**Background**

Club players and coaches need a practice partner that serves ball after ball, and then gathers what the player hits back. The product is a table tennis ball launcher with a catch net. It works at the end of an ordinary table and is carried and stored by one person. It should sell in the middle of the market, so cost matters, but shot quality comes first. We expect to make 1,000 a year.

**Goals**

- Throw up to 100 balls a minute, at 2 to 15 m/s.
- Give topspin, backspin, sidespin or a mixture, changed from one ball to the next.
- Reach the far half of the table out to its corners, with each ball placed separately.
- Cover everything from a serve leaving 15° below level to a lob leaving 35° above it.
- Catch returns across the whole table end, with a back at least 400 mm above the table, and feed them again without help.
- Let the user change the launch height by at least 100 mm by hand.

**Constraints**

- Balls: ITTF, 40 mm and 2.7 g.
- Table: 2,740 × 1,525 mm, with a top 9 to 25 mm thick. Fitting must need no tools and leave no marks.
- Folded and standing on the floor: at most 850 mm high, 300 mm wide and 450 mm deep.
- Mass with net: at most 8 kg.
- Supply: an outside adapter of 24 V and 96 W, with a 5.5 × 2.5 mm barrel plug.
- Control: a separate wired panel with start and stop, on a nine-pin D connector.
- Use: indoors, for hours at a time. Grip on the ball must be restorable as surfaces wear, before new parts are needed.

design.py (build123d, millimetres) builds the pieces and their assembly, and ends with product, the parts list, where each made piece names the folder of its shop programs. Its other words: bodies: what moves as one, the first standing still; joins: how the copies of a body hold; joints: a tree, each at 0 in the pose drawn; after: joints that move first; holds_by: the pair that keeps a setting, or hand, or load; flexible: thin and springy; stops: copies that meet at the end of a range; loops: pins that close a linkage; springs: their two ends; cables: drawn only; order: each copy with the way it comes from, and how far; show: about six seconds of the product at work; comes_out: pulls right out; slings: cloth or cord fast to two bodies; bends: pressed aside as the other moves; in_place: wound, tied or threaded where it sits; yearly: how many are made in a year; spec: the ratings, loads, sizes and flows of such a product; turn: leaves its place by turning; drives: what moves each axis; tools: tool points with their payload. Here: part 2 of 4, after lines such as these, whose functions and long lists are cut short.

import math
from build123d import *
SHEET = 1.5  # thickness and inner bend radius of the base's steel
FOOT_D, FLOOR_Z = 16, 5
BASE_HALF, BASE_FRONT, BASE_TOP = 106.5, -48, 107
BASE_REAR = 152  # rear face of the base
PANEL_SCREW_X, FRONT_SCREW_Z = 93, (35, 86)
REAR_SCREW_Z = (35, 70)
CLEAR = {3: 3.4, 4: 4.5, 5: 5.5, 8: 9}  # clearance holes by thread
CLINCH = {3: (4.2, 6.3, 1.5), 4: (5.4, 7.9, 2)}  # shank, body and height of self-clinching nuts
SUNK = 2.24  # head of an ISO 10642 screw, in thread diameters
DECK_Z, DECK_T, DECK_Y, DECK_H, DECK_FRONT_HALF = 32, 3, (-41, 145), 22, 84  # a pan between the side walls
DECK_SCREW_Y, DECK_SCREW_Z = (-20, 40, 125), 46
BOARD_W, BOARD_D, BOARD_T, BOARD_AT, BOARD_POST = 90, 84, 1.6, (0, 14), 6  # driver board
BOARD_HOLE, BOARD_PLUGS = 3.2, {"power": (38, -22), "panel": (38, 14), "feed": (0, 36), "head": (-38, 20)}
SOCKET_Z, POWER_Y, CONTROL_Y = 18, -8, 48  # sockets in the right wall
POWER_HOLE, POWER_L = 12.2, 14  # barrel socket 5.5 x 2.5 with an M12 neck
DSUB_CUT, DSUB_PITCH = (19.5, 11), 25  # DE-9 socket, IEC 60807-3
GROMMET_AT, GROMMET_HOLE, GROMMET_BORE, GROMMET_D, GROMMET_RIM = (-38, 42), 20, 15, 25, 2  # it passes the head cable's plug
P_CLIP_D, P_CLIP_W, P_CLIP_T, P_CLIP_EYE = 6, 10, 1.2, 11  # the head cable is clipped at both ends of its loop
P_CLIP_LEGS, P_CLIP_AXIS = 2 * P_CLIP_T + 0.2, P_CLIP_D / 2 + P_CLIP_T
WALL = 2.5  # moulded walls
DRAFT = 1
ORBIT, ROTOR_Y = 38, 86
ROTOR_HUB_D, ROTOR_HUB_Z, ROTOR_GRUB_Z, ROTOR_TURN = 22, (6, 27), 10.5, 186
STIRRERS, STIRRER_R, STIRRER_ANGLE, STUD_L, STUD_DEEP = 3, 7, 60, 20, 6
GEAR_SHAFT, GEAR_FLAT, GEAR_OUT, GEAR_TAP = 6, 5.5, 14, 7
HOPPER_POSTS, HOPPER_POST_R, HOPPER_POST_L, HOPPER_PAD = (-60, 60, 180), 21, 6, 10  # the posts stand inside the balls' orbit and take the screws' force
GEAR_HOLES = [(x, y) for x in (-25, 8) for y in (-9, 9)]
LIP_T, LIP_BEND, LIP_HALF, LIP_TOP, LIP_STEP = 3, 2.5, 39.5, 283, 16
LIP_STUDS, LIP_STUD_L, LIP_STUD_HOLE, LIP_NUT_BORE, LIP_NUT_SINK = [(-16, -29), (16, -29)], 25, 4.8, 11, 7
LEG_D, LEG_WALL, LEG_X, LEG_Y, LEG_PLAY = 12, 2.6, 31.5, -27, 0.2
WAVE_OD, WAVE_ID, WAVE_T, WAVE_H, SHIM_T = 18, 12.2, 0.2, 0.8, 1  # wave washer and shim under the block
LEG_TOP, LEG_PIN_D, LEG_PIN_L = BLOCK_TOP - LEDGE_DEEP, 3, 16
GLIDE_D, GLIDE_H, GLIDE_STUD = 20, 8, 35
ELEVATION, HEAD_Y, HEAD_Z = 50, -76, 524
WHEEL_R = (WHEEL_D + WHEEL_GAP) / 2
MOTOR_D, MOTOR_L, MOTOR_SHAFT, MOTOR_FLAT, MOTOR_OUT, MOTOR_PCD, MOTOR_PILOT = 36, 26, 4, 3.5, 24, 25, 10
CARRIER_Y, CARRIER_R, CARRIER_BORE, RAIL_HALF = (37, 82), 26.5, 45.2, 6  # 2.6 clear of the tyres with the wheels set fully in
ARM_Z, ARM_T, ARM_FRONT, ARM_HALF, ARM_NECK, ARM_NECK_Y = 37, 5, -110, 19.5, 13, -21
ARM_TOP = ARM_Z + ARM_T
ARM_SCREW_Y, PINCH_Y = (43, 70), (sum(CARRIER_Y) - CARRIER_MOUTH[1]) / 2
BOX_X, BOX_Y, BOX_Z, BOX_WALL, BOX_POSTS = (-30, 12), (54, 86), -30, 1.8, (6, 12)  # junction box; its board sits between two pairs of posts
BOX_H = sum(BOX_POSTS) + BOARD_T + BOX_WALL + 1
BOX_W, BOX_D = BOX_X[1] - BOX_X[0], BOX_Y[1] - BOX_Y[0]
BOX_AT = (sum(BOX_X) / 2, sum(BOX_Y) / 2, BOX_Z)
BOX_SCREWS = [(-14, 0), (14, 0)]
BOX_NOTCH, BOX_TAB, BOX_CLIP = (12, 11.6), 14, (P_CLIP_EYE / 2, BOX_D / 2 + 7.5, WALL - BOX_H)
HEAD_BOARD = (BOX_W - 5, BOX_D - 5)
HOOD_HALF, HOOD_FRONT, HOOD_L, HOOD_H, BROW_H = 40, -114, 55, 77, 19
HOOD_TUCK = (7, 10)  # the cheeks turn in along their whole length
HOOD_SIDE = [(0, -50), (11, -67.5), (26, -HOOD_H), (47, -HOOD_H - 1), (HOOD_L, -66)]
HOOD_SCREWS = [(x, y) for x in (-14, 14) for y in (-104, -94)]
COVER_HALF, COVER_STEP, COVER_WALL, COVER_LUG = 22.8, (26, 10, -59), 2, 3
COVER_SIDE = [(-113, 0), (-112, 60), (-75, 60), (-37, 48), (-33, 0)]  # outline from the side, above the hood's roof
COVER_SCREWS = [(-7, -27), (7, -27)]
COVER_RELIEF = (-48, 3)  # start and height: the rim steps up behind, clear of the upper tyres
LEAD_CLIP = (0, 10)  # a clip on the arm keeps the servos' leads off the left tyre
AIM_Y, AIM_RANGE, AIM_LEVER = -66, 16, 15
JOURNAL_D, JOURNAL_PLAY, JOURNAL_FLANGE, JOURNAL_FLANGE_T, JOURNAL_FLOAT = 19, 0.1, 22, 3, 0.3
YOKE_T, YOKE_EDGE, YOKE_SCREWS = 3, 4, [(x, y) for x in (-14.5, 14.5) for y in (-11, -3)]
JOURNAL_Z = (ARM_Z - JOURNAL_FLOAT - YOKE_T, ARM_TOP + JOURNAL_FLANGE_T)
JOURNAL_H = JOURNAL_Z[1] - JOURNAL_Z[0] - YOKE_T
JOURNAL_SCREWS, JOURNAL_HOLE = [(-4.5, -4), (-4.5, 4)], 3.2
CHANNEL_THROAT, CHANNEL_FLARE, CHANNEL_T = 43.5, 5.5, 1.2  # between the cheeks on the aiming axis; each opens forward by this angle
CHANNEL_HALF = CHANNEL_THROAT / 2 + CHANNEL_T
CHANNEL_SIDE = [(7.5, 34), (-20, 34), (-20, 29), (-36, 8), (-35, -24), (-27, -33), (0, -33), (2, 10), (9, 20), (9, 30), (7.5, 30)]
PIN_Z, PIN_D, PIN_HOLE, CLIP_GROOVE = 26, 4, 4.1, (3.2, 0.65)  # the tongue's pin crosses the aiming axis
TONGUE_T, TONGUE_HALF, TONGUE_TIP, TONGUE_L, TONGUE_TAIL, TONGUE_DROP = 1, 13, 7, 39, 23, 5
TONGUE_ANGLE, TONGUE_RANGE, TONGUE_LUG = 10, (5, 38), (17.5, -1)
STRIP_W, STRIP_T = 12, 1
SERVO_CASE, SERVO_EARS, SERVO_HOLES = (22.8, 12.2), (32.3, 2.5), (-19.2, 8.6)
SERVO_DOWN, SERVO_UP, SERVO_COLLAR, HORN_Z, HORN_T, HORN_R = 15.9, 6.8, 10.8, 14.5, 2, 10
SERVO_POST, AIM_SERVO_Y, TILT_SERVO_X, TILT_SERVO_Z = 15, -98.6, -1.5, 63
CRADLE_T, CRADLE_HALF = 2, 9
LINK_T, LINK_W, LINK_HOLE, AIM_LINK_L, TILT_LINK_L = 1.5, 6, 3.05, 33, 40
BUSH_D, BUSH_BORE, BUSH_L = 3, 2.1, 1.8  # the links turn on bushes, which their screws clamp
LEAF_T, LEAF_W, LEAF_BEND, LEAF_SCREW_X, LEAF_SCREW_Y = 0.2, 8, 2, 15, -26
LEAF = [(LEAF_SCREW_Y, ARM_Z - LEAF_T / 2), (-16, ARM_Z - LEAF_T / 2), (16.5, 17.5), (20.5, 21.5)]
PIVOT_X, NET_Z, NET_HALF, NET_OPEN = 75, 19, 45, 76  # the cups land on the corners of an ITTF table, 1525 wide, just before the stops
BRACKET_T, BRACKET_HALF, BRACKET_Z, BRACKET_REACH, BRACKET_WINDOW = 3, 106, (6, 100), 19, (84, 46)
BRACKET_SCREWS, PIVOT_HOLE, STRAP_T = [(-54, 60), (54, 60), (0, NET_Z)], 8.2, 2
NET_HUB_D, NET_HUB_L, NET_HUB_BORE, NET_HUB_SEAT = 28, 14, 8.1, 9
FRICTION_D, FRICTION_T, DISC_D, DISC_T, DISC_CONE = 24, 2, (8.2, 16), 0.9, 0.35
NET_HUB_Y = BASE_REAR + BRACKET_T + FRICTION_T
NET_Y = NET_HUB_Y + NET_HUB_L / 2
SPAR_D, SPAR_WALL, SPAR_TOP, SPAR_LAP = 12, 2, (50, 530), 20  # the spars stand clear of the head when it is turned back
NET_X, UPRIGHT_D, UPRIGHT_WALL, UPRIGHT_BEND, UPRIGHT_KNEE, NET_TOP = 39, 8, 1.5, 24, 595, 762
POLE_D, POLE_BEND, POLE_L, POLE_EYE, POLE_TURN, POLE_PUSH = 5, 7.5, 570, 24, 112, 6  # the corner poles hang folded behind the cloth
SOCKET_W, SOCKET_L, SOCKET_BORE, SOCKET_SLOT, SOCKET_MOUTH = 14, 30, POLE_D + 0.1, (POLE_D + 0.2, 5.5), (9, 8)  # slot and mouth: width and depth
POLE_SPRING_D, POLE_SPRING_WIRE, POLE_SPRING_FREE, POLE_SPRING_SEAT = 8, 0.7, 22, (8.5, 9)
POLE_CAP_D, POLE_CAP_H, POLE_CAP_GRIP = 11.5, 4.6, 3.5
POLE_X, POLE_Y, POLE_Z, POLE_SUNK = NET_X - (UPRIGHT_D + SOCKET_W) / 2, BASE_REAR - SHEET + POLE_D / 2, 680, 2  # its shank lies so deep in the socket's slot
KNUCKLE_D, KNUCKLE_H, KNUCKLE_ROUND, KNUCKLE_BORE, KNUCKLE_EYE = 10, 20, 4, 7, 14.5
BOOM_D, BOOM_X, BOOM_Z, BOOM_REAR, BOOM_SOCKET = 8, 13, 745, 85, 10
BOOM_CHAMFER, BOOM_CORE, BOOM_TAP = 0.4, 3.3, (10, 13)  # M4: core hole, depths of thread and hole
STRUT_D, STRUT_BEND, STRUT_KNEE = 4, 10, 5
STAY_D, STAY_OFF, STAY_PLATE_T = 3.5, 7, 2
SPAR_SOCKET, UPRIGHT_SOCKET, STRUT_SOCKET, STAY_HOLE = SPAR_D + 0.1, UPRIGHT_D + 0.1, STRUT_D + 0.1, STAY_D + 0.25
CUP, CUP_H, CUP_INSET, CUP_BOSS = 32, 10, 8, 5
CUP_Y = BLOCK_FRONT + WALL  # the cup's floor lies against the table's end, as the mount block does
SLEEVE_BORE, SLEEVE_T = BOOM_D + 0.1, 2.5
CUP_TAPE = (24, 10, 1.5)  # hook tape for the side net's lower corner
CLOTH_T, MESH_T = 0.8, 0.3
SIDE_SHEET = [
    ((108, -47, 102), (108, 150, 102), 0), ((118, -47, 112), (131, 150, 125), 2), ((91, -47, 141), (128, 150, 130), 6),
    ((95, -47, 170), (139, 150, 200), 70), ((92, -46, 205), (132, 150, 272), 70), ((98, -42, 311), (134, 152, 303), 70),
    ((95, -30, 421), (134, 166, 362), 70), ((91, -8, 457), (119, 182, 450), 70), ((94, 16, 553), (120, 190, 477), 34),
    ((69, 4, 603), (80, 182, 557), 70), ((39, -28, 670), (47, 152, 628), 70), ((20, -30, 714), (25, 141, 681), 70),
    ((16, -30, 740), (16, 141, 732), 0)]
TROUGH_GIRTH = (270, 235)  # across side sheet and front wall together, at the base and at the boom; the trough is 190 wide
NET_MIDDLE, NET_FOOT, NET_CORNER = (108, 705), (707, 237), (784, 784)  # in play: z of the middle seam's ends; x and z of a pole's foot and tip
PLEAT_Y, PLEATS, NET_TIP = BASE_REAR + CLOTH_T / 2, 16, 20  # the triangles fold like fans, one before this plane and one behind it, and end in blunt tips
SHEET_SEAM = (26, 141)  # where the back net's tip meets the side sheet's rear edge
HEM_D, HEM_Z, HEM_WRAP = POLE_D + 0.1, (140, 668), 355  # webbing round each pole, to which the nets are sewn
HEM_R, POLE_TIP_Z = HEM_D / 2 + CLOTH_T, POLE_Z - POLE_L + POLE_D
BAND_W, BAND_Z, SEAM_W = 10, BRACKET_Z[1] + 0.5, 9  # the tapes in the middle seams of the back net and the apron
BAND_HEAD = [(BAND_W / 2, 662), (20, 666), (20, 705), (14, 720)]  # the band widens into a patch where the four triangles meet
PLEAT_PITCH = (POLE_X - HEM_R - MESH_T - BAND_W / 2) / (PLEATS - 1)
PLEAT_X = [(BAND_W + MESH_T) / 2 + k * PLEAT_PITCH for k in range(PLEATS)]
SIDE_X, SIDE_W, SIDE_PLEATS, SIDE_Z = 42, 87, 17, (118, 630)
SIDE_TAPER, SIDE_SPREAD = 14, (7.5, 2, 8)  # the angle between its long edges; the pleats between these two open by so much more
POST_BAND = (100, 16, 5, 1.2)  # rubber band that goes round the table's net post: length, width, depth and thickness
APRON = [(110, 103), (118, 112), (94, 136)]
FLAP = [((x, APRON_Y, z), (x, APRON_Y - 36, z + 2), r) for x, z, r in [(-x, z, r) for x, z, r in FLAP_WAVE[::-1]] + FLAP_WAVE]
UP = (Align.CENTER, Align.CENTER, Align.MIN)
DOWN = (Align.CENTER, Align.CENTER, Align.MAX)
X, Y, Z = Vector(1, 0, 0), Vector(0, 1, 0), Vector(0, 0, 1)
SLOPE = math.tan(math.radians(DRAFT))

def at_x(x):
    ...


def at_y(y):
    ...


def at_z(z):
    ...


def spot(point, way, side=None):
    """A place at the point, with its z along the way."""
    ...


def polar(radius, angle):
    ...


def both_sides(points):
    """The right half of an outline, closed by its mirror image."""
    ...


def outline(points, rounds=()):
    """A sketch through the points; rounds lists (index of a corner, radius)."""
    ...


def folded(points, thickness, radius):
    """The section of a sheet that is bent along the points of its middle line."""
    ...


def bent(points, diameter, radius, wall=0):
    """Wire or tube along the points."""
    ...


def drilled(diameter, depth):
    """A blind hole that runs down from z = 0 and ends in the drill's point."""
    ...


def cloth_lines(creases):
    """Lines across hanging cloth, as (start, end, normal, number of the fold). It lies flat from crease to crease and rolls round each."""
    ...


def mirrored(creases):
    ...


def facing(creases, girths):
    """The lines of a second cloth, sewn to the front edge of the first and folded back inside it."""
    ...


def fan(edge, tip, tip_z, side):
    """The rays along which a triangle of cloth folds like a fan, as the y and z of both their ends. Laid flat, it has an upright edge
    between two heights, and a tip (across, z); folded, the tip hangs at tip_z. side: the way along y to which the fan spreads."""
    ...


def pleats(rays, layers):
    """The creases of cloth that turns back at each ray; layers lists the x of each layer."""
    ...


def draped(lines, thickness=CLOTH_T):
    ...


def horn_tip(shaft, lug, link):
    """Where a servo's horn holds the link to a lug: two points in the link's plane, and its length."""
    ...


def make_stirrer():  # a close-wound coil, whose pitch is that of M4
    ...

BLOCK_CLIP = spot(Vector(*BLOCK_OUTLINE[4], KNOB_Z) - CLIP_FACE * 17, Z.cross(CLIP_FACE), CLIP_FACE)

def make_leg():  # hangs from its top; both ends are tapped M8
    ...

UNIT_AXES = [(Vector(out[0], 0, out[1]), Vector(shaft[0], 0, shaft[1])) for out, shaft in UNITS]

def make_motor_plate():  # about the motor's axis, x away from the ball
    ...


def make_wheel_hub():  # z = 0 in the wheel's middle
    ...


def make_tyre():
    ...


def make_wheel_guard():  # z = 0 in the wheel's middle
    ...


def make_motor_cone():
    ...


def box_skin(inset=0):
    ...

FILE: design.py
def box_notch():
    """The way for the leads, over the tab."""
    with BuildPart() as notch:
        extrude(at_y(BOX_D / 2 - 3) * outline(both_sides([(BOX_NOTCH[0], 0), (BOX_NOTCH[1], WALL - BOX_H)])), BOX_TAB + 3, dir=Y)
    return notch.part


def make_junction_box():  # the cover over the head board, drawn from its rim
    with BuildPart() as box:
        add(box_skin())
        with Locations((0, BOX_D / 2 + (BOX_TAB - 3) / 2, -BOX_H)):  # the tab that the head cable is clipped to
            Box(2 * BOX_NOTCH[1], BOX_TAB + 3, WALL, align=UP)
        add([box_skin(BOX_WALL), box_notch()], mode=Mode.SUBTRACT)
        with Locations(*[(x, y, -BOX_H) for x, y in BOX_SCREWS]):
            Cylinder(3.5, BOX_H - sum(BOX_POSTS) - BOARD_T, align=UP)
            Cylinder(CLEAR[3] / 2, BOX_H, align=UP, mode=Mode.SUBTRACT)
        with Locations(BOX_CLIP):
            Hole(CLEAR[4] / 2, WALL)
    return box.part


def make_head_board():
    with BuildPart() as board:
        with BuildSketch():
            Rectangle(*HEAD_BOARD)
            with Locations(*BOX_SCREWS):
                Circle(BOARD_HOLE / 2, mode=Mode.SUBTRACT)
        extrude(amount=BOARD_T)
    return board.part


# ---------------------------------------------------------------- head: hood and deflector
AIM_POSTS = [(0, AIM_SERVO_Y - x) for x in SERVO_HOLES]
LEAF_SCREWS = [(-LEAF_SCREW_X, LEAF_SCREW_Y), (LEAF_SCREW_X, LEAF_SCREW_Y)]


def make_head_arm():  # carries the hood and the deflector
    right = [(ARM_HALF, ARM_FRONT), (ARM_HALF, ARM_NECK_Y), (ARM_NECK, ARM_NECK_Y), (ARM_NECK, CARRIER_Y[1])]
    bay = [(x, AIM_Y + y) for x, y in ((ARM_HALF, 1), (13.5, 1), (12, 8), (5, 13.5), (-1, 13.5), (-1, 27), (ARM_HALF, 27))]  # the tongue's link swings here
    with BuildPart() as arm:
        with BuildSketch():
            add(outline([right[0], *bay, *both_sides(right)[1:]], [(0, 2), (5, 2), (6, 2), (7, 2), (8, 2), (10, 3), (11, 3), (13, 2), (14, 2)]))
            with Locations((0, AIM_Y)):
                Circle(JOURNAL_D / 2, mode=Mode.SUBTRACT)
            for places, d in ((HOOD_SCREWS + COVER_SCREWS + LEAF_SCREWS, 3), (AIM_POSTS, 2), ([LEAD_CLIP], 4), ([(0, y) for y in ARM_SCREW_Y], CLEAR[4])):
                with Locations(*places):
                    Circle(d / 2, mode=Mode.SUBTRACT)
        extrude(amount=ARM_T)
    return arm.part


# The hood is drawn about its top front edge and leans by its draft, so that its roof lies flat under the arm.
HOOD_SEAT = Pos(0, HOOD_FRONT, ARM_Z) * Rot(-DRAFT, 0, 0)
HOOD_HOLES = [HOOD_SEAT.inverse() * spot((x, y, ARM_Z - WALL), -Z) for x, y in HOOD_SCREWS]


def hood_tunnel(inset, start):
    with BuildPart() as tunnel:
        for y in (start, HOOD_L):
            grow, (tuck, high) = y * SLOPE - inset, HOOD_TUCK
            half, low = HOOD_HALF + grow, -HOOD_H - y * SLOPE
            with BuildSketch(at_y(y)):
                Polygon(*both_sides([(half - tuck - inset * 0.2, low), (half, low + high + inset * 0.3), (half, grow)]), align=None)
        loft(ruled=True)
    return tunnel.part


def hood_skin():
    with BuildPart() as skin:
        add(hood_tunnel(0, 0))
        extrude(Plane.YZ * outline([(0, 5), *HOOD_SIDE, (HOOD_L, 5)]), 2 * HOOD_HALF, both=True, mode=Mode.INTERSECT)
    return skin.part


def hood_moulding():
    with BuildPart() as hood:
        add(hood_skin())
        add(hood_tunnel(WALL, 0), mode=Mode.SUBTRACT)
        with BuildSketch(at_y(0)):
            with Locations((0, -(BROW_H + 1) / 2)):
                Rectangle(2 * HOOD_HALF - WALL, BROW_H - 1)
        extrude(amount=WALL, dir=Y)
        y = AIM_Y - HOOD_FRONT  # bay for the yoke and the tongue's link
        extrude(at_z(-5) * outline(both_sides([(15, y - 21), (23, y - 11), (23.5, HOOD_L + 1)])), 10, mode=Mode.SUBTRACT)
    return hood.part


def make_hood():
    with BuildPart() as hood:
        add(hood_moulding())
        with Locations(*HOOD_HOLES):
            CounterSinkHole(CLEAR[3] / 2, 3 * SUNK / 2, WALL + 1, 90)
    return hood.part


def cover_body(inset):
    """The top cover's outside, or with an inset the room in it; z = 0 on the hood's roof."""
    (front, _), (nose, top), (crown, _), (back, eave), (rear, _) = COVER_SIDE
    wide, high, end = COVER_STEP
    with BuildPart() as body:
        side = [(front + inset, 0), (rear - inset, 0), (back - inset, eave - inset * 0.75), (crown - inset * 0.15, top - inset), (nose + inset, top - inset)]
        extrude(Plane.YZ * outline(side), wide, both=True)
        extrude(Plane.XZ * outline(both_sides([(COVER_HALF - inset, 0), (COVER_HALF - inset - 2 * SLOPE * (top + 1), top + 1)])), -front + 1, both=True, mode=Mode.INTERSECT)
        fillet(body.edges().filter_by(lambda e: e.center().Z > 1), 3 - inset)
        for z, less in ((0, 0), (high - 3 - inset / 2, 0.3), (high - inset, 3 - inset / 2)):  # the wider skirt
            with BuildSketch(at_z(z)):
                with Locations((0, (front + end) / 2 + 0.15)):
                    Rectangle(2 * (wide - inset - less), end - front - 2 * inset - 0.3 - z * SLOPE * 3)
        loft(ruled=True)
    return body.part


def cover_skin(lug_from=ARM_T):
    rear = COVER_SIDE[-1][0]
    with BuildPart() as skin:
        add(cover_body(0))
        with BuildSketch(at_z(lug_from)):  # the lug that lies on the arm
            with Locations((0, rear + 4.5)):
                RectangleRounded(2 * ARM_NECK - 2, 12, 1)
        extrude(amount=ARM_T + COVER_LUG - lug_from)
    return skin.part


def make_top_cover():
    rear, (start, high) = COVER_SIDE[-1][0], COVER_RELIEF
    with BuildPart() as cover:
        add(cover_skin())
        add(cover_body(COVER_WALL), mode=Mode.SUBTRACT)
        notch = [(ARM_HALF + 0.5, 0), (ARM_HALF + 0.3, ARM_T), (-ARM_NECK - 0.2, ARM_T), (-ARM_NECK - 0.5, 13), (-ARM_HALF - 0.2, 13), (-ARM_HALF - 0.5, 0)]
        extrude(at_y(rear + 1) * outline(notch), 5, dir=-Y, mode=Mode.SUBTRACT)  # passes the arm and the servos' leads
        extrude(Plane.YZ * outline([(start, 0), (rear, 0), (rear, high), (start + high, high)]), COVER_HALF, both=True, mode=Mode.SUBTRACT)
        with Locations(*[(x, y, ARM_T) for x, y in COVER_SCREWS]):
            Cylinder(CLEAR[3] / 2, COVER_LUG, align=UP, mode=Mode.SUBTRACT)
    return cover.part


SPIGOT_R = (JOURNAL_D - JOURNAL_PLAY) / 2
JOURNAL_PROFILE = [(JOURNAL_FLANGE / 2, 0), (JOURNAL_FLANGE / 2, JOURNAL_FLANGE_T), (SPIGOT_R, JOURNAL_FLANGE_T), (SPIGOT_R, JOURNAL_H - 0.3), (SPIGOT_R - 0.3, JOURNAL_H)]


def make_journal():  # drawn from its flange, which lies on the arm
    with BuildPart() as journal:
        revolve(Plane.XZ * outline([(0, 0), *JOURNAL_PROFILE, (0, JOURNAL_H)]), Axis.Z)
        with Locations(*[(x, y, JOURNAL_H) for x, y in JOURNAL_SCREWS]):
            Hole(JOURNAL_HOLE / 2, JOURNAL_H)
    return journal.part


def make_aim_yoke():  # carries the channel, and bears under the arm when the ball's blow lifts it
    (x, front), (_, rear) = YOKE_SCREWS[-2:]
    plan = both_sides([(x + YOKE_EDGE, front - YOKE_EDGE), (x + YOKE_EDGE, rear + YOKE_EDGE), (5, JOURNAL_FLANGE / 2)])
    with BuildPart() as yoke:
        extrude(outline(plan, [(k, YOKE_EDGE) for k in range(len(plan))]), YOKE_T)
        with Locations(*YOKE_SCREWS):
            Hole(1.5)
        with Locations(*[spot(p, -Z) for p in JOURNAL_SCREWS]):
            CounterSinkHole(JOURNAL_HOLE / 2, 3 * SUNK / 2, counter_sink_angle=90)
    return yoke.part


def channel_bent():
    half, top = CHANNEL_HALF - CHANNEL_T / 2, JOURNAL_Z[0] - CHANNEL_T / 2
    with BuildPart() as channel:
        extrude(Rot(0, 0, CHANNEL_FLARE) * (Plane.XZ * folded([(-10, top), (half, top), (half, -40)], CHANNEL_T, CHANNEL_T)), 45, both=True)
        split(bisect_by=Plane.YZ)
        mirror(about=Plane.YZ)
        extrude(Plane.YZ * outline(CHANNEL_SIDE, [(k, 3) for k in range(3, 9)]), HOOD_HALF, both=True, mode=Mode.INTERSECT)
        with Locations(*[(x, y, top) for x, y in YOKE_SCREWS]):
            Hole(CLEAR[3] / 2, 2)
    return channel.part


def make_aim_channel():  # this piece and the cradle are drawn about the aiming axis, z as in the head
    with BuildPart() as channel:
        add(channel_bent())
        with Locations(spot((0, 0, PIN_Z), X)):
            Hole(PIN_HOLE / 2)
    return channel.part


def make_servo_cradle():
    web, foot = TILT_SERVO_X + SERVO_EARS[1] + CRADLE_T / 2, JOURNAL_Z[1] + CRADLE_T / 2
    top = TILT_SERVO_Z - SERVO_HOLES[0] + 3
    with BuildPart() as cradle:
        extrude(Plane.XZ * folded([(-AIM_LEVER - 3, foot), (web, foot), (web, top)], CRADLE_T, CRADLE_T), CRADLE_HALF, both=True)
        plan = [(5, -CRADLE_HALF), (5, CRADLE_HALF), (-8, CRADLE_HALF), (-AIM_LEVER - 2.5, 2), (-AIM_LEVER - 2.5, -2), (-8, -CRADLE_HALF)]
        extrude(outline(plan, [(k, 2) for k in range(2, 6)]), top + 1, mode=Mode.INTERSECT)
        with BuildSketch(at_x(web)):
            with Locations((CRADLE_HALF / 2, TILT_SERVO_Z - sum(SERVO_HOLES) / 2)):  # open to the rear: the servo slides in
                Rectangle(SERVO_CASE[1] + 0.5 + CRADLE_HALF, SERVO_CASE[0] + 0.4)
            with Locations(*[(0, TILT_SERVO_Z - x) for x in SERVO_HOLES]):
                Circle(1)
        extrude(amount=CRADLE_T, both=True, mode=Mode.SUBTRACT)
        with Locations(*[(x, y, foot) for x, y in JOURNAL_SCREWS]):
            Hole(JOURNAL_HOLE / 2, CRADLE_T)
        with Locations((-AIM_LEVER, 0, foot)):
            Hole(1, CRADLE_T)
    return cradle.part


def make_tongue():  # about its pin, pointing along the ball's way
    half, root, (lever, lug) = TONGUE_HALF - TONGUE_T / 2, 6, TONGUE_LUG
    flat, low = TONGUE_HALF - 2 * TONGUE_T, -TONGUE_DROP - TONGUE_T
    with BuildPart() as tongue:
        extrude(Plane.XZ * folded([(-half, 5), (-half, -TONGUE_DROP), (half, -TONGUE_DROP), (half, 5)], TONGUE_T, TONGUE_T), TONGUE_TAIL, both=True)
        cheek = [(-root, low), (TONGUE_TAIL, low), (TONGUE_TAIL, lug + 2.5), (lever - 2.5, lug + 2.5), (lever - 6, lug), (root + 1, lug), (3, 4.5), (-3, 4.5), (-root, 0)]
        extrude(Plane.YZ * outline(cheek, [(2, 2), (3, 2), (4, 2), (5, 2), (6, 3), (7, 3)]), TONGUE_HALF + 1, both=True, mode=Mode.INTERSECT)
        extrude(at_x(-flat) * outline([(root, low), (TONGUE_TAIL + 1, low), (TONGUE_TAIL + 1, 5), (root, 5)]), 3, dir=-X, mode=Mode.SUBTRACT)  # only the right cheek takes the link
        extrude(at_z(-TONGUE_DROP) * outline(both_sides([(flat, -root), (TONGUE_TIP, 4 - TONGUE_L)])), TONGUE_T / 2, both=True)
        tip = [(-TONGUE_L - 4.5, 4 - TONGUE_DROP), (-TONGUE_L, -TONGUE_DROP), (4 - TONGUE_L, -TONGUE_DROP)]
        extrude(Plane.YZ * folded(tip, TONGUE_T, TONGUE_T), TONGUE_TIP, both=True)
        with Locations(spot((0, 0, 0), X)):
            Hole(PIN_HOLE / 2)
        with Locations(spot((half, lever, lug), X)):
            Cylinder(BUSH_BORE / 2, 2 * TONGUE_T, mode=Mode.SUBTRACT)
    return tongue.part


STRIP_L = TONGUE_L + TONGUE_TAIL - 1


def make_wear_strip():
    with BuildPart() as strip:
        with BuildSketch():
            RectangleRounded(STRIP_W, STRIP_L, 0.5)
        extrude(amount=STRIP_T)
    return strip.part


PIN_HALF = CHANNEL_HALF + 0.45  # to each groove; the clips' rims pass the flared cheeks
PIN_END = [(PIN_D / 2, PIN_HALF), (CLIP_GROOVE[0] / 2, PIN_HALF), (CLIP_GROOVE[0] / 2, PIN_HALF + CLIP_GROOVE[1]),
           (PIN_D / 2, PIN_HALF + CLIP_GROOVE[1]), (PIN_D / 2, PIN_HALF + 1.7), (PIN_D / 2 - 0.3, PIN_HALF + 2), (0, PIN_HALF + 2)]


def make_tongue_pin():  # its grooves take DIN 6799 clips of 3.2
    with BuildPart() as pin:
        revolve(Plane.XZ * outline([(r, -z) for r, z in PIN_END[::-1]] + PIN_END), Axis.Z)
    return pin.part


def flat_link(length):
    with BuildPart() as link:
        with BuildSketch():
            with Locations((length / 2, 0)):
                SlotCenterToCenter(length, LINK_W)
            with Locations((0, 0), (length, 0)):
                Circle(LINK_HOLE / 2, mode=Mode.SUBTRACT)
        extrude(amount=LINK_T)
    return link.part


def make_servo_link():  # swings the channel
    return flat_link(AIM_LINK_L)


def make_tilt_link():
    return flat_link(TILT_LINK_L)


def make_link_bush():
    return make_sleeve(BUSH_D, BUSH_BORE, BUSH_L)


def make_ball_spring():  # hangs free in the ball's way and holds the next ball off the wheels until the feeder pushes
    with BuildPart() as leaf:
        extrude(Plane.YZ * folded(LEAF, LEAF_T, LEAF_BEND), LEAF_W / 2, both=True)
        with BuildSketch(at_z(ARM_Z)):
            with Locations((0, LEAF_SCREW_Y)):
                SlotCenterToCenter(2 * LEAF_SCREW_X, LEAF_W)
        extrude(amount=-LEAF_T)
        with Locations(*[(x, y, ARM_Z) for x, y in LEAF_SCREWS]):
            Hole(1.6, 1)
    return leaf.part


# ---------------------------------------------------------------- net frame
SPAR_RUN = Vector(SPAR_TOP[0] - PIVOT_X, 0, SPAR_TOP[1] - NET_Z)
SPAR_WAY, SPAR_LEAN, SPAR_L = SPAR_RUN.normalized(), math.atan2(-SPAR_RUN.X, SPAR_RUN.Z), SPAR_RUN.length - NET_HUB_SEAT
OPEN_LEAN = math.radians(NET_OPEN) - SPAR_LEAN
STOP_Z = NET_Z + (BRACKET_HALF - BRACKET_T - PIVOT_X) / math.tan(OPEN_LEAN) - SPAR_D / 2 / math.sin(OPEN_LEAN)
STOP_X = PIVOT_X - (BRACKET_Z[1] - NET_Z) * math.tan(SPAR_LEAN) - SPAR_D / 2 / math.cos(SPAR_LEAN)


def make_net_bracket():  # y = 0 on the rear panel; the top tab stops the arms folded, the side tabs stop them open
    (low, top), mid = BRACKET_Z, BRACKET_T / 2
    with BuildPart() as bracket:
        ends = [(BRACKET_HALF - mid, mid), (BRACKET_HALF - mid, BRACKET_REACH)]
        extrude(at_z(low) * folded([(-x, y) for x, y in ends[::-1]] + ends, BRACKET_T, LIP_BEND), STOP_Z - low, dir=Z)
        extrude(Plane.YZ * folded([(mid, top - 12), (mid, top - mid), (BRACKET_REACH, top - mid)], BRACKET_T, LIP_BEND), STOP_X, both=True)
        extrude(Plane.XZ * outline(both_sides([(BRACKET_HALF - 7, STOP_Z), (PIVOT_X + 11, NET_Z + 13), (STOP_X, top - 12)])), BRACKET_T, dir=Y)
        with BuildSketch(Plane.XZ):
            with Locations((0, (low + top) / 2 + 3)):
                RectangleRounded(*BRACKET_WINDOW, 8)
            for places, d in (([(-PIVOT_X, NET_Z), (PIVOT_X, NET_Z)], PIVOT_HOLE), (BRACKET_SCREWS, CLEAR[4])):
                with Locations(*places):
                    Circle(d / 2)
        extrude(amount=-BRACKET_T, mode=Mode.SUBTRACT)
    return bracket.part


def make_pivot_strap():  # joins both pivots, so that the arms' friction can't turn the bolts
    with BuildPart() as strap:
        with BuildSketch():
            SlotCenterToCenter(2 * PIVOT_X, FRICTION_D)
            with GridLocations(2 * PIVOT_X, 0, 2, 1):
                Circle(CLEAR[8] / 2, mode=Mode.SUBTRACT)
        extrude(amount=STRAP_T)
    return strap.part


def make_arm_hub():
    with BuildPart() as hub:
        Cylinder(NET_HUB_D / 2, NET_HUB_L, align=UP)
        chamfer(hub.edges().filter_by(GeomType.CIRCLE), 0.5)
        Hole(NET_HUB_BORE / 2)
        with Locations(spot((NET_HUB_D / 2, 0, NET_HUB_L / 2), X)):
            add(drilled(SPAR_SOCKET, NET_HUB_D / 2 - NET_HUB_SEAT), mode=Mode.SUBTRACT)
    return hub.part


KNUCKLE_Z = NET_TOP - KNUCKLE_H
UPRIGHT_PATH = [*[Vector(SPAR_TOP[0] - NET_X, 0, SPAR_TOP[1]) + SPAR_WAY * s * SPAR_LAP for s in (-1, 1)], Z * UPRIGHT_KNEE, Z * (KNUCKLE_Z + KNUCKLE_BORE)]
STRUT_RUN = (math.hypot(NET_X - BOOM_X, NET_Y - BOOM_REAR - STRUT_KNEE), KNUCKLE_Z + KNUCKLE_EYE - BOOM_Z)  # level and upward
STRUT_WAY = Vector(-STRUT_RUN[0], 0, -STRUT_RUN[1]).normalized()  # out of the knuckle, in its own frame
STRUT_SIDE = math.hypot(NET_X - BOOM_X, STRUT_RUN[1])
STRUT_PATH = [(0, -BOOM_SOCKET, 0), (0, STRUT_KNEE, 0), (STRUT_SIDE, NET_Y - BOOM_REAR, 0)]
STAY_REAR = Vector(NET_X, NET_Y, BOOM_Z - STAY_OFF)
STAY_FRONT = Vector(BOOM_X + STAY_OFF, CUP_Y + 0.5, BOOM_Z - STAY_OFF)
STAY_L = (STAY_REAR - STAY_FRONT).length - UPRIGHT_D / 2
STAY_PLATE_Y = CUP_Y + CUP_BOSS
STAY_EYE = Vector(STAY_OFF + (NET_X - STAY_FRONT.X) * (STAY_PLATE_Y + STAY_PLATE_T / 2 - STAY_FRONT.Y) / (NET_Y - STAY_FRONT.Y), 0, -STAY_OFF)  # from the boom
BOOM_L = BOOM_REAR - CUP_Y
SLEEVE_L = BOOM_L - CUP_BOSS - STAY_PLATE_T


def make_spar():
    with BuildPart() as spar:
        add(make_sleeve(SPAR_D, SPAR_D - 2 * SPAR_WALL, SPAR_L))
        with Locations((0, 0, SPAR_L)):
            Hole(UPRIGHT_SOCKET / 2, SPAR_LAP + 1)
    return spar.part


def make_upright():  # about its upper part; z as in the product
    return bent(UPRIGHT_PATH, UPRIGHT_D, UPRIGHT_BEND, UPRIGHT_WALL)


def make_knuckle():
    with BuildPart() as knuckle:
        Cylinder(KNUCKLE_D / 2, KNUCKLE_H, align=UP)
        fillet(knuckle.edges().sort_by(Axis.Z)[-1], KNUCKLE_ROUND)
        with Locations(spot((0, 0, 0), -Z)):
            add(drilled(UPRIGHT_SOCKET, KNUCKLE_BORE), mode=Mode.SUBTRACT)
        with Locations(spot(Z * KNUCKLE_EYE + STRUT_WAY * KNUCKLE_D / 2, STRUT_WAY)):
            add(drilled(STRUT_SOCKET, KNUCKLE_D / 2), mode=Mode.SUBTRACT)
    return knuckle.part


def make_strut():
    return bent(STRUT_PATH, STRUT_D, STRUT_BEND)


def make_stay():
    with BuildPart() as stay:
        Cylinder(STAY_D / 2, STAY_L, align=UP)
    return stay.part


def make_stay_plate():  # ties the stay to the boom, behind the cup
    with BuildPart() as plate:
        with BuildSketch():
            with Locations((4, 0)):
                SlotCenterToCenter(8, BOOM_D + 5)
            Circle(UPRIGHT_SOCKET / 2, mode=Mode.SUBTRACT)
            with Locations((STAY_EYE.length, 0)):
                Circle(STAY_HOLE / 2, mode=Mode.SUBTRACT)
        extrude(amount=STAY_PLATE_T)
    return plate.part


def make_boom():  # z = 0 at the corner cup
    with BuildPart() as boom:
        Cylinder(BOOM_D / 2, BOOM_L, align=UP)
        chamfer(boom.edges().filter_by(GeomType.CIRCLE), BOOM_CHAMFER)
        with Locations(spot((0, 0, 0), -Z)):
            add(drilled(BOOM_CORE, BOOM_TAP[1]), mode=Mode.SUBTRACT)
            Cylinder(2, BOOM_TAP[0], align=DOWN, mode=Mode.SUBTRACT)
        with Locations((0, 0, BOOM_L)):
            add(drilled(STRUT_SOCKET, BOOM_SOCKET), mode=Mode.SUBTRACT)
    return boom.part


def make_boom_sleeve():  # foam, wrapped round the welded and coated boom
    return make_sleeve(SLEEVE_BORE + 2 * SLEEVE_T, SLEEVE_BORE, SLEEVE_L)


def make_corner_cup():  # one wall rests on the table top, the other passes outside its edge; about the boom, and alike on both sides of its diagonal
    near, far = -CUP_INSET, CUP - CUP_INSET
    with BuildPart() as cup:
        extrude(outline([(near, near), (far, near), (far, far), (near, far)], [(0, 7), (2, 6)]), CUP_H + WALL, taper=DRAFT)
        inner = near + WALL + 0.4
        extrude(at_z(WALL) * outline([(inner, inner), (far + 2, inner), (far + 2, far + 2), (inner, far + 2)], [(0, 4.5)]), CUP_H, taper=-DRAFT, mode=Mode.SUBTRACT)
        sockets = (((0, 0), BOOM_D + 0.2), ((STAY_OFF, STAY_OFF), STAY_D + 0.9))
        for place, d in sockets:
            with Locations(place):
                Cone(d / 2 + 1.6, d / 2 + 1.8, CUP_BOSS, align=DOWN)
        with BuildSketch():
            SlotCenterPoint((STAY_OFF / 2, STAY_OFF / 2), (STAY_OFF, STAY_OFF), 7)
        extrude(amount=CUP_BOSS, dir=-Z, taper=2 * DRAFT)
        for place, d in sockets:
            with Locations(place):
                Cone(d / 2 + 0.08, d / 2, CUP_BOSS, align=DOWN, mode=Mode.SUBTRACT)
        Hole(CLEAR[4] / 2)
    return cup.part


def make_cup_tape():
    with BuildPart() as tape:
        Box(*CUP_TAPE, align=UP)
    return tape.part


# The pole and its socket are drawn about the pole's stub: z to the rear, x down the folded shank.
SOCKET_SLOTS = (-POLE_TURN, 0, POLE_TURN)  # raised on one side, folded, raised on the other
POLE_STUB = SOCKET_L + POLE_PUSH + POLE_CAP_GRIP
POLE_SPRING_L = POLE_SPRING_SEAT[1] + POLE_PUSH
EYE_TIP, EYE_Z = POLE_L - POLE_D / 2, POLE_SUNK + 2 * POLE_BEND + 1
POLE_PATH = [(0, 0, POLE_STUB), (0, 0, POLE_SUNK), (EYE_TIP, 0, POLE_SUNK), (EYE_TIP, 0, EYE_Z), (EYE_TIP - POLE_EYE, 0, EYE_Z), (EYE_TIP - POLE_EYE, 0, POLE_SUNK + POLE_D + 0.2)]


def make_pole_socket():
    with BuildPart() as socket:
        Box(SOCKET_W, SOCKET_W, SOCKET_L, align=UP)
        Hole(SOCKET_BORE / 2)
        with Locations(spot((0, 0, 0), -Z)):  # room for the pole's bend
            add(drilled(*SOCKET_MOUTH), mode=Mode.SUBTRACT)
        with Locations(*[Rot(0, 0, angle) * Pos(SOCKET_W / 2, 0) for angle in SOCKET_SLOTS]):
            Box(SOCKET_W, *SOCKET_SLOT, align=UP, mode=Mode.SUBTRACT)
        with Locations((0, 0, SOCKET_L)):
            Hole(POLE_SPRING_SEAT[0] / 2, POLE_SPRING_SEAT[1])
    return socket.part


def make_net_pole():  # spring wire, which gives 250 at its tip and comes back; it ends in an eye
    return bent(POLE_PATH, POLE_D, POLE_BEND)


def make_pole_spring():  # draws the pole into a slot of its socket
    return make_sleeve(POLE_SPRING_D, POLE_SPRING_D - 2 * POLE_SPRING_WIRE, POLE_SPRING_L)


# ---------------------------------------------------------------- cloth; the laser seals the polyester's edges
def back_net_creases():
    """From the middle seam, on the band, to the pole's foot, where the tip meets the side sheet's rear edge."""
    _, *creases, (low, top, _) = pleats(fan(NET_MIDDLE, NET_FOOT, HEM_Z[1], -1), [MESH_T / 2, *PLEAT_X[1:]])
    return [(*[(MESH_T / 2, BASE_REAR, z) for z in NET_MIDDLE], 0), *creases, ((*SHEET_SEAM, low[2]), (*SHEET_SEAM, top[2]), 0)]


def corner_net_creases():
    """From the pole to the top of the middle seam."""
    pole, middle = Vector(*NET_FOOT) - Vector(*NET_CORNER), Vector(0, NET_MIDDLE[1]) - Vector(*NET_CORNER)
    tip = (middle.cross(pole.normalized()).length, POLE_TIP_Z + middle.dot(pole.normalized()))
    *creases, (*ends, _) = pleats(fan((POLE_TIP_Z, HEM_Z[1]), tip, NET_MIDDLE[1] - NET_TIP / 2, 1), PLEAT_X[::-1])
    return [*creases, (*[(x, BASE_REAR + CLOTH_T, z) for x, _, z in ends], 0)]


def side_net_creases():
    """From the pole to the rubber band. The first fold is slanted by half the taper, so that the table edge is square to the pole."""
    (low, top), (more, first, last) = SIDE_Z, SIDE_SPREAD
    slant, fall = ((top - low) * math.tan(math.radians(SIDE_TAPER / 2)), SIDE_W * math.tan(math.radians(SIDE_TAPER)))
    rays = [[(POLE_Y - SIDE_W * (k % 2) + slant * (k == 1) * (z > low), z) for z in (low, top - fall * max(k - 2, 0))] for k in range(SIDE_PLEATS + 1)]
    layers = [SIDE_X + k * PLEAT_PITCH + more * (min(max(k, first), last) - first) for k in range(SIDE_PLEATS)]
    return [(*[(POLE_X + HEM_R, *end) for end in rays[0]], 0), *pleats(rays, layers)]


BACK_NET, CORNER_NET, SIDE_NET = back_net_creases(), corner_net_creases(), side_net_creases()


def make_side_sheet_right():
    return draped(cloth_lines(SIDE_SHEET))


def make_side_sheet_left():
    return draped(cloth_lines(mirrored(SIDE_SHEET)))


def make_front_wall_right():  # stands up under the table's edge when the net opens
    return draped(facing(SIDE_SHEET, TROUGH_GIRTH))


def make_front_wall_left():
    return draped(facing(mirrored(SIDE_SHEET), TROUGH_GIRTH))


def make_back_net_right():
    return draped(cloth_lines(BACK_NET), MESH_T)


def make_back_net_left():
    return draped(cloth_lines(mirrored(BACK_NET)), MESH_T)

def make_corner_net_right():
    return draped(cloth_lines(CORNER_NET), MESH_T)


def make_corner_net_left():
    return draped(cloth_lines(mirrored(CORNER_NET)), MESH_T)


def make_side_net_right():
    return draped(cloth_lines(SIDE_NET), MESH_T)


def make_side_net_left():
    return draped(cloth_lines(mirrored(SIDE_NET)), MESH_T)


def make_net_band():
    with BuildPart() as band:
        extrude(outline(both_sides([(BAND_W / 2, BAND_Z), *BAND_HEAD])), CLOTH_T)
    return band.part


def make_apron_seam():
    with BuildPart() as tape:
        Box(SEAM_W, APRON[-1][1] - APRON[0][1] - 1, CLOTH_T, align=(Align.CENTER, Align.MIN, Align.MIN))
    return tape.part


def make_pole_hem():
    high = HEM_Z[1] - HEM_Z[0]
    with BuildPart() as hem:
        revolve(Plane.YZ * outline([(HEM_D / 2, 0), (HEM_R, 0), (HEM_R, high), (HEM_D / 2, high)]), Axis((0, 0, 0), -Z), HEM_WRAP)
    return hem.part


def make_apron():
    with BuildPart() as apron:
        extrude(outline(both_sides(APRON)), CLOTH_T)
    return apron.part


def make_apron_flap():  # spreads under the table's edge when the net opens
    return draped(cloth_lines(FLAP))


# ---------------------------------------------------------------- bought parts
HEADS = {"ISO7380": {3: (5.7, 1.65), 4: (7.6, 2.2), 8: (14, 4.4)}, "ISO7045": {2: (4, 1.6), 3: (5.6, 2.4), 4: (8, 3.1)},
         "ISO4762": {5: (8.5, 5)}, "TAPPING": {2.9: (5.5, 2.4)}}


def make_screw(kind, d, length):
    with BuildPart() as screw:
        Cylinder(d / 2, length, align=DOWN)
        chamfer(screw.edges().sort_by(Axis.Z)[0], d * 0.12)
        top = 0
        if kind == "ISO10642":
            Cone(d / 2, d * SUNK / 2, d * (SUNK - 1) / 2, align=DOWN)
        elif kind in HEADS:
            across, top = HEADS[kind][d]
            Cylinder(across / 2, top, align=UP)
            fillet(screw.edges().sort_by(Axis.Z)[-1], top * {"ISO4762": 0.1, "ISO7380": 0.8}.get(kind, 0.5))
        with BuildSketch(at_z(top)):
            if kind in ("ISO7045", "TAPPING"):
                Rectangle(d, d / 4)
                Rectangle(d / 4, d)
            else:
                RegularPolygon(d * {"ISO4762": 0.375, "ISO4026": 0.25}.get(kind, 0.32), 6, major_radius=False)
        extrude(amount=-d * 0.4, mode=Mode.SUBTRACT)
    return screw.part


def make_sleeve(outside, bore, length):
    with BuildPart() as sleeve:
        Cylinder(outside / 2, length, align=UP)
        Hole(bore / 2)
    return sleeve.part


def make_dowel(length):
    with BuildPart() as dowel:
        Cylinder(2, length, align=UP)
        chamfer(dowel.edges().filter_by(GeomType.CIRCLE), 0.3)
    return dowel.part


def make_clinch_nut(thread):
    shank, body, high = CLINCH[thread]
    with BuildPart() as nut:
        Cylinder(body / 2, high, align=UP)
        Cylinder(shank / 2, 0.9, align=DOWN)
        Hole(thread / 2)
    return nut.part


def make_nut(across, thread, high, collar=0):
    with BuildPart() as nut:
        with BuildSketch():
            RegularPolygon(across / 2, 6, major_radius=False)
        extrude(amount=high)
        Cylinder(across * 0.47, high + collar, align=UP)
        Hole(thread / 2)
    return nut.part


def make_post(across, thread, high, stud):
    """A hexagon post with a stud below and a thread in its top."""
    with BuildPart() as post:
        with BuildSketch():
            RegularPolygon(across / 2, 6, major_radius=False)
        extrude(amount=high)
        Cylinder(thread / 2, stud, align=DOWN)
        with Locations((0, 0, high)):
            Hole(thread / 2, min(high - 0.8, 6))
    return post.part


def make_clip():
    with BuildPart() as clip:
        add(make_sleeve(7, CLIP_GROOVE[0], 0.6))
        extrude(outline([(0, -1.35), (3.5, -2), (3.5, 2), (0, 1.35)]), 0.6, mode=Mode.SUBTRACT)
    return clip.part


def make_weld_stud():
    with BuildPart() as stud:
        Cylinder(2.75, 1, align=UP)
        chamfer(stud.edges().group_by(Axis.Z)[-1], 0.25)
        Cylinder(1.77, 2, align=UP)
        with Locations((0, 0, 2)):
            Cylinder(2, LIP_STUD_L - 2, align=UP)
        chamfer(stud.edges().group_by(Axis.Z)[-1], 0.42)
    return stud.part


def make_spring_pin():
    with BuildPart() as pin:
        Cylinder(LEG_PIN_D / 2, LEG_PIN_L, align=DOWN)
        chamfer(pin.edges().filter_by(GeomType.CIRCLE), 0.6, 0.3)
        Hole(LEG_PIN_D / 2 - 0.6)
        with Locations((0, -LEG_PIN_D / 2)):
            Box(0.36, LEG_PIN_D, LEG_PIN_L, align=DOWN, mode=Mode.SUBTRACT)
    return pin.part


def make_disc_spring():
    inner, outer = (d / 2 for d in DISC_D)
    with BuildPart() as disc:
        revolve(Plane.XZ * outline([(outer, 0), (outer, DISC_T), (inner, DISC_T + DISC_CONE), (inner, DISC_CONE)]), Axis.Z)
    return disc.part


def make_p_clip():  # about its screw; the cable runs along y
    r, b, upper = (P_CLIP_D + P_CLIP_T) / 2, 1 + P_CLIP_T / 2, P_CLIP_LEGS - P_CLIP_T / 2
    fall = math.degrees(math.asin((P_CLIP_AXIS - upper - b) / (r + b)))
    knee, end = polar(r + b, fall)[0] - P_CLIP_EYE, P_CLIP_W / 2
    with BuildPart() as clip:
        with BuildLine(Plane.XZ) as path:
            Line((end, P_CLIP_T / 2), (-P_CLIP_EYE, P_CLIP_T / 2))
            CenterArc((-P_CLIP_EYE, P_CLIP_AXIS), r, -90, -270 - fall)
            CenterArc((knee, upper + b), b, 180 - fall, 90 + fall)
            Line((knee, upper), (end, upper))
        with BuildSketch(Plane((end, 0, P_CLIP_T / 2), x_dir=Y, z_dir=-X)):
            Rectangle(P_CLIP_W, P_CLIP_T)
        sweep(path=path.line)
        Hole(2.2)
        fillet(clip.edges().filter_by(Axis.Z).group_by(Axis.X)[-1], 0.4 * P_CLIP_W)
    return clip.part


def make_rubber_foot():
    with BuildPart() as foot:
        Cone(6.7, FOOT_D / 2, FLOOR_Z, align=DOWN)
    return foot.part


def make_grommet():  # z = 0 on the deck
    with BuildPart() as grommet:
        with Locations((0, 0, GROMMET_RIM / 2), (0, 0, -DECK_T - GROMMET_RIM / 2)):
            Cylinder(GROMMET_D / 2, GROMMET_RIM)
        fillet(grommet.edges(), 0.4 * GROMMET_RIM)
        Cylinder(GROMMET_HOLE / 2, DECK_T, align=DOWN)
        Hole(GROMMET_BORE / 2)
        fillet(grommet.edges().filter_by(GeomType.CIRCLE).filter_by(lambda e: abs(e.radius - GROMMET_BORE / 2) < 0.01), 0.2 * GROMMET_RIM)
    return grommet.part


def make_power_socket():
    with BuildPart() as socket:
        Cylinder(6, POWER_L, align=DOWN)
        Box(12, 11, 2 * POWER_L, mode=Mode.INTERSECT)
        Cylinder(6.9, 2, align=UP)
        chamfer(socket.edges().group_by(Axis.Z)[-1], 0.5)
        with Locations((0, 0, 2)):
            Cylinder(3.15, 10, align=DOWN, mode=Mode.SUBTRACT)
    return socket.part


def make_power_contacts():
    with BuildPart() as contacts:
        with Locations((0, 0, -8)):
            Cylinder(2.45 / 2, 9, align=UP)
        fillet(contacts.edges().group_by(Axis.Z)[-1], 0.7)
        for y in (0, -4, 4):
            with Locations((0, y, -POWER_L)):
                Box(2.2, 0.4, 4.5, align=DOWN)
            with Locations(spot((0, y, -POWER_L - 2.9), Y)):
                Cylinder(0.6, 2, mode=Mode.SUBTRACT)
    return contacts.part


def make_socket_nut():  # as it lies behind a panel of 2
    with BuildPart() as nut:
        with BuildSketch(at_z(-2)):
            RegularPolygon(7, 6, major_radius=False, rotation=30)
            Circle(6.02, mode=Mode.SUBTRACT)
        extrude(amount=-4.3)
    return nut.part


def make_wave_washer():
    wave, turns = (WAVE_H - WAVE_T) / 2, range(0, 360, 10)
    rims = [Edge.make_spline([(*polar(d / 2, a), wave + polar(wave, 3 * a)[0]) for a in turns], periodic=True) for d in (WAVE_ID, WAVE_OD)]
    with BuildPart() as washer:
        extrude(Face.make_surface_from_curves(*rims), amount=WAVE_T, dir=Z)
    return washer.part


def make_control_socket():  # z = 0 on the inner face of the wall
    with BuildPart() as socket:
        with BuildSketch():
            RectangleRounded(31, 12.5, 1)
            with GridLocations(DSUB_PITCH, 0, 2, 1):
                Circle(1.5, mode=Mode.SUBTRACT)
        extrude(amount=-4)
        shell = outline(both_sides([(7, -4), (8.4, 4)]), [(k, 2) for k in range(4)])
        extrude(shell, 6)
        extrude(shell, -9)
        with Locations(*[(2.77 * k, 1.42, 6) for k in range(-2, 3)], *[(2.77 * (k + 0.5), -1.42, 6) for k in range(-2, 2)]):
            Hole(0.55, 4)
    return socket.part


def make_gear_motor():
    with BuildPart() as motor:
        with BuildSketch():
            with Locations((-8.5, 0)):
                RectangleRounded(46, 32, 3)
        extrude(amount=-25)
        Cylinder(5, 0.8, align=UP)
        with Locations(spot((-31.5, 0, -12.5), -X, Y)):
            Cylinder(12.2, 31, align=UP)
            Cylinder(4.9, 33.4, align=UP)
            with Locations((8, 0, 31), (-8, 0, 31)):
                Box(0.5, 2.8, 8, align=UP)
        Hole(GEAR_SHAFT / 2 + 0.05)
        with Locations(*GEAR_HOLES):
            Hole(1.5, GEAR_TAP)
    return motor.part


def flatted_shaft(d, flat, inside, out, start):
    with BuildPart() as shaft:
        with Locations((0, 0, out)):
            Cylinder(d / 2, inside + out, align=DOWN)
        chamfer(shaft.edges().filter_by(GeomType.CIRCLE), 0.4)
        with Locations((flat, 0, start)):
            Box(d, d, out, align=UP, mode=Mode.SUBTRACT)
    return shaft.part


def make_gear_shaft():
    return flatted_shaft(GEAR_SHAFT, GEAR_FLAT, 25, GEAR_OUT, 3)


MOTOR_HOLES = [polar(MOTOR_PCD / 2, a) for a in (0, 120, 240)]


def make_wheel_motor():  # its face on z = 0, its shaft upward
    with BuildPart() as motor:
        Cylinder(MOTOR_D / 2, MOTOR_L, align=DOWN)
        chamfer(motor.edges().filter_by(GeomType.CIRCLE), 0.8)
        Cylinder(MOTOR_PILOT / 2, 2, align=UP)
        with Locations((0, 0, 2)):
            Hole(MOTOR_SHAFT / 2 + 0.05, MOTOR_L)
        with Locations((0, 0, -4)):
            Cylinder(8.3, MOTOR_L - 9, align=DOWN, mode=Mode.SUBTRACT)  # the stator's bore
        with Locations(*MOTOR_HOLES):
            Hole(1.5, 5)
    return motor.part


def make_wheel_rotor():
    with BuildPart() as rotor:
        add(flatted_shaft(MOTOR_SHAFT, MOTOR_FLAT, MOTOR_L - 2.5, MOTOR_OUT, 4))
        with Locations((0, 0, -4.3)):
            Cylinder(8, MOTOR_L - 9.6, align=DOWN)  # the magnet
    return rotor.part


def make_servo():  # the underside of its ears on z = 0, its shaft upward
    middle = sum(SERVO_HOLES) / 2
    with BuildPart() as servo:
        with BuildSketch(at_z(-SERVO_DOWN)):
            with Locations((middle, 0)):
                RectangleRounded(SERVO_CASE[0], SERVO_CASE[1], 0.6)
        extrude(amount=SERVO_DOWN + SERVO_UP)
        with BuildSketch():
            with Locations((middle, 0)):
                RectangleRounded(SERVO_EARS[0], SERVO_CASE[1], 1)
            with Locations(*[(x, 0) for x in SERVO_HOLES]):
                Circle(1.1, mode=Mode.SUBTRACT)
        extrude(amount=SERVO_EARS[1])
        Cylinder(5.8, SERVO_COLLAR, align=UP)
        with Locations((-6.6, 0)):
            Cylinder(2.8, SERVO_COLLAR, align=UP)
        with Locations((0, 0, SERVO_COLLAR)):
            Hole(2.45, 6)
    return servo.part


def make_servo_horn():  # aluminium, with a countersunk hub screw
    with BuildPart() as horn:
        with Locations((0, 0, HORN_Z)):
            Cylinder(2.4, HORN_Z - SERVO_COLLAR + 5.9, align=DOWN)
            Cylinder(3.6, HORN_Z - SERVO_COLLAR - 0.3, align=DOWN)
        with BuildSketch(at_z(HORN_Z)):
            with Locations((HORN_R / 2, 0)):
                SlotCenterToCenter(HORN_R, 5)
            with Locations((HORN_R, 0)):
                Circle(1, mode=Mode.SUBTRACT)
        extrude(amount=-HORN_T)
    return horn.part


def make_pole_cap():
    with BuildPart() as cap:
        Cylinder(POLE_CAP_D / 2, POLE_CAP_H, align=UP)
        fillet(cap.edges().sort_by(Axis.Z)[-1], 3)
        Cylinder(POLE_D / 2 - 0.05, POLE_CAP_GRIP, align=UP, mode=Mode.SUBTRACT)
    return cap.part


def make_post_band():
    length, width, depth, thick = POST_BAND
    with BuildPart() as band:
        with BuildSketch():
            SlotOverall(length, width)
            SlotOverall(length - 2 * thick, width - 2 * thick, mode=Mode.SUBTRACT)
        extrude(amount=depth)
    return band.part


KNOB_STUD = 16


def make_clamp_knob():
    with BuildPart() as knob:
        with BuildSketch(at_z(10)):
            Circle(16)
            with PolarLocations(18, 7):
                Circle(4.8, mode=Mode.SUBTRACT)
        extrude(amount=11)
        Cylinder(6, 10, align=UP)
        Cylinder(3, KNOB_STUD, align=DOWN)
        chamfer(knob.edges().sort_by(Axis.Z)[0], 0.7)
    return knob.part


def make_glide():
    with BuildPart() as glide:
        Cylinder(GLIDE_D / 2, GLIDE_H, align=UP)
        fillet(glide.edges().sort_by(Axis.Z)[-1], 2)
        Cylinder(4, GLIDE_STUD, align=DOWN)
        chamfer(glide.edges().sort_by(Axis.Z)[0], 0.8)
    return glide.part


# ---------------------------------------------------------------- places
HEAD = Pos(0, HEAD_Y, HEAD_Z) * Rot(-ELEVATION, 0, 0)
WHEELS = [HEAD * spot(out * WHEEL_R, shaft, out) for out, shaft in UNIT_AXES]
REARWARD = [shaft.cross(out).Y for out, shaft in UNIT_AXES]  # 1 where a unit's own y points to the rear
FLIP = Rot(180, 0, 0)
AIM = HEAD * Pos(0, AIM_Y, 0)
TONGUE = AIM * Pos(0, 0, PIN_Z) * Rot(TONGUE_ANGLE, 0, 0)
FEED = Pos(ORBIT, ROTOR_Y, DECK_Z)
ROTOR = FEED * Rot(0, 0, ROTOR_TURN)
AIM_SERVO = HEAD * spot((0, AIM_SERVO_Y, ARM_TOP + SERVO_POST + SERVO_EARS[1]), -Z, -Y)
TILT_SERVO = HEAD * spot((TILT_SERVO_X, AIM_Y, TILT_SERVO_Z), X, -Z)
TILT_LUG = tuple((HEAD.inverse() * TONGUE * Pos(0, *TONGUE_LUG)).position)[1:]
AIM_ENDS = [Vector(*p, JOURNAL_Z[1] + CRADLE_T) for p in (horn_tip((0, AIM_SERVO_Y), (-AIM_LEVER, AIM_Y), AIM_LINK_L), (-AIM_LEVER, AIM_Y))]
TILT_ENDS = [Vector(TONGUE_HALF, *p) for p in (horn_tip((AIM_Y, TILT_SERVO_Z), TILT_LUG, TILT_LINK_L), TILT_LUG)]
LINK_PINS = [HEAD * spot(end, out, ends[1] - ends[0]) for ends, out in ((AIM_ENDS, Z), (TILT_ENDS, X)) for end in ends]
LINK_LIFT = Pos(0, 0, (BUSH_L - LINK_T) / 2)
SIDES = (1, -1)


def point(place, *p):
    return (place * Pos(*p)).position


def way(place, direction):
    return point(place, direction) - place.position


def horn_place(servo, tip):
    local = point(servo.inverse() * HEAD, tip)
    return servo * Rot(0, 0, math.degrees(math.atan2(local.Y, local.X)))


def sided(s, v):
    return Vector(s * v.X, v.Y, v.Z)


def strut_place(s):
    across = Vector(s * (NET_X - BOOM_X), 0, STRUT_RUN[1])
    return spot((s * BOOM_X, BOOM_REAR, BOOM_Z), across.cross(Y), across)


PANEL_SCREWS = [(Vector(s * PANEL_SCREW_X, y, z), out) for y, out, heights in ((BASE_FRONT, -Y, FRONT_SCREW_Z), (BASE_REAR, Y, REAR_SCREW_Z)) for s in SIDES for z in heights]
DECK_SCREWS = [(Vector(s * BASE_HALF, y, DECK_SCREW_Z), X * s) for s in SIDES for y in DECK_SCREW_Y]
BOARD = Pos(*BOARD_AT, FLOOR_Z - SHEET + BOARD_POST)
PLUGS = {name: point(BOARD, x, y, BOARD_T + 0.4) for name, (x, y) in BOARD_PLUGS.items()}
BOX = HEAD * Pos(BOX_AT)
P_CLIPS = [BLOCK_CLIP, BOX * Pos(BOX_CLIP), HEAD * Pos(*LEAD_CLIP, ARM_TOP)]
CONTROL = spot((BASE_HALF - SHEET, CONTROL_Y, SOCKET_Z), X, Y)
POWER = spot((BASE_HALF, POWER_Y, SOCKET_Z), X, Y)
LEGS = [Pos(s * LEG_X, LEG_Y, LEG_TOP) for s in SIDES]
PIVOTS = [spot((s * PIVOT_X, NET_HUB_Y, NET_Z), Y, sided(s, SPAR_WAY)) for s in SIDES]
STRAP_OUT = NET_HUB_L + FRICTION_T + STRAP_T  # from the hub's inner face
BOOMS = [spot((s * BOOM_X, CUP_Y, BOOM_Z), Y) for s in SIDES]
CUPS = [spot((BOOM_X, CUP_Y, BOOM_Z), -Y, -Z), spot((-BOOM_X, CUP_Y, BOOM_Z), -Y, -X)]
PIN = TONGUE * spot((0, 0, 0), X)
POLES = [spot((s * POLE_X, POLE_Y - POLE_SUNK, POLE_Z), Y, -Z) for s in SIDES]
SPACER_L, WASHER_T = 8, {3: 0.8, 4: 0.8, 8: 1.6}

if __name__ == "__main__":
    m3x4, m3x6, m3x8, m4x8, m4x10, m4x12, m8x12, m8x40 = (make_screw("ISO7380", *size) for size in ((3, 4), (3, 6), (3, 8), (4, 8), (4, 10), (4, 12), (8, 12), (8, 40)))
    m2x4, m2x5, m2x6, pan3x5, pan3x8, brass = (make_screw("ISO7045", *size) for size in ((2, 4), (2, 5), (2, 6), (3, 5), (3, 8), (4, 10)))
    sunk3x6, sunk3x8, sunk3x20, tapping = *(make_screw("ISO10642", 3, length) for length in (6, 8, 20)), make_screw("TAPPING", 2.9, 16)
    grub3, stud, dowel, weld_stud, spring_pin = make_screw("ISO4026", 3, 6), make_screw("ISO4026", 4, STUD_L), make_dowel(16), make_weld_stud(), make_spring_pin()
    clinch3, clinch4, thin4, thin8 = make_clinch_nut(3), make_clinch_nut(4), make_nut(7, 4, 2), make_nut(13, 8, 4)
    lock3, lock4, lock8 = make_nut(5.5, 3, 2.4, 1.6), make_nut(7, 4, 3.2, 1.8), make_nut(13, 8, 6.8, 2.4)
    washer4, washer8, friction = make_sleeve(9, 4.3, WASHER_T[4]), make_sleeve(16, 8.4, WASHER_T[8]), make_sleeve(FRICTION_D, 8.4, FRICTION_T)
    board_post, shim, disc = make_sleeve(CLINCH[3][0], 3, BOARD_POST), make_sleeve(WAVE_OD, LEG_D + 0.06, SHIM_T), make_disc_spring()
    washer3, pin_spacer, clip, p_clip = make_sleeve(9, 3.2, WASHER_T[3]), make_sleeve(8, 4.3, SPACER_L), make_clip(), make_p_clip()
    jack_post, servo_post, hopper_post = make_post(4.8, 3, 5, 5), make_post(3, 2, SERVO_POST, 3), make_sleeve(CLINCH[3][0], 3, HOPPER_POST_L)
    board_spacer, box_post = (make_post(5.5, 3, high, 6) for high in BOX_POSTS)
    foot, stirrer, leg, glide, wave12 = make_rubber_foot(), make_stirrer(), make_leg(), make_glide(), make_wave_washer()
    plate, motor, rotor, hub, tyre = make_motor_plate(), make_wheel_motor(), make_wheel_rotor(), make_wheel_hub(), make_tyre()
    guard, cone, servo, horn, bush = make_wheel_guard(), make_motor_cone(), make_servo(), make_servo_horn(), make_link_bush()
    arm_hub, spar, upright, knuckle, strut, stay = make_arm_hub(), make_spar(), make_upright(), make_knuckle(), make_strut(), make_stay()
    stay_plate, boom, sleeve, cup, hem = make_stay_plate(), make_boom(), make_boom_sleeve(), make_corner_cup(), make_pole_hem()
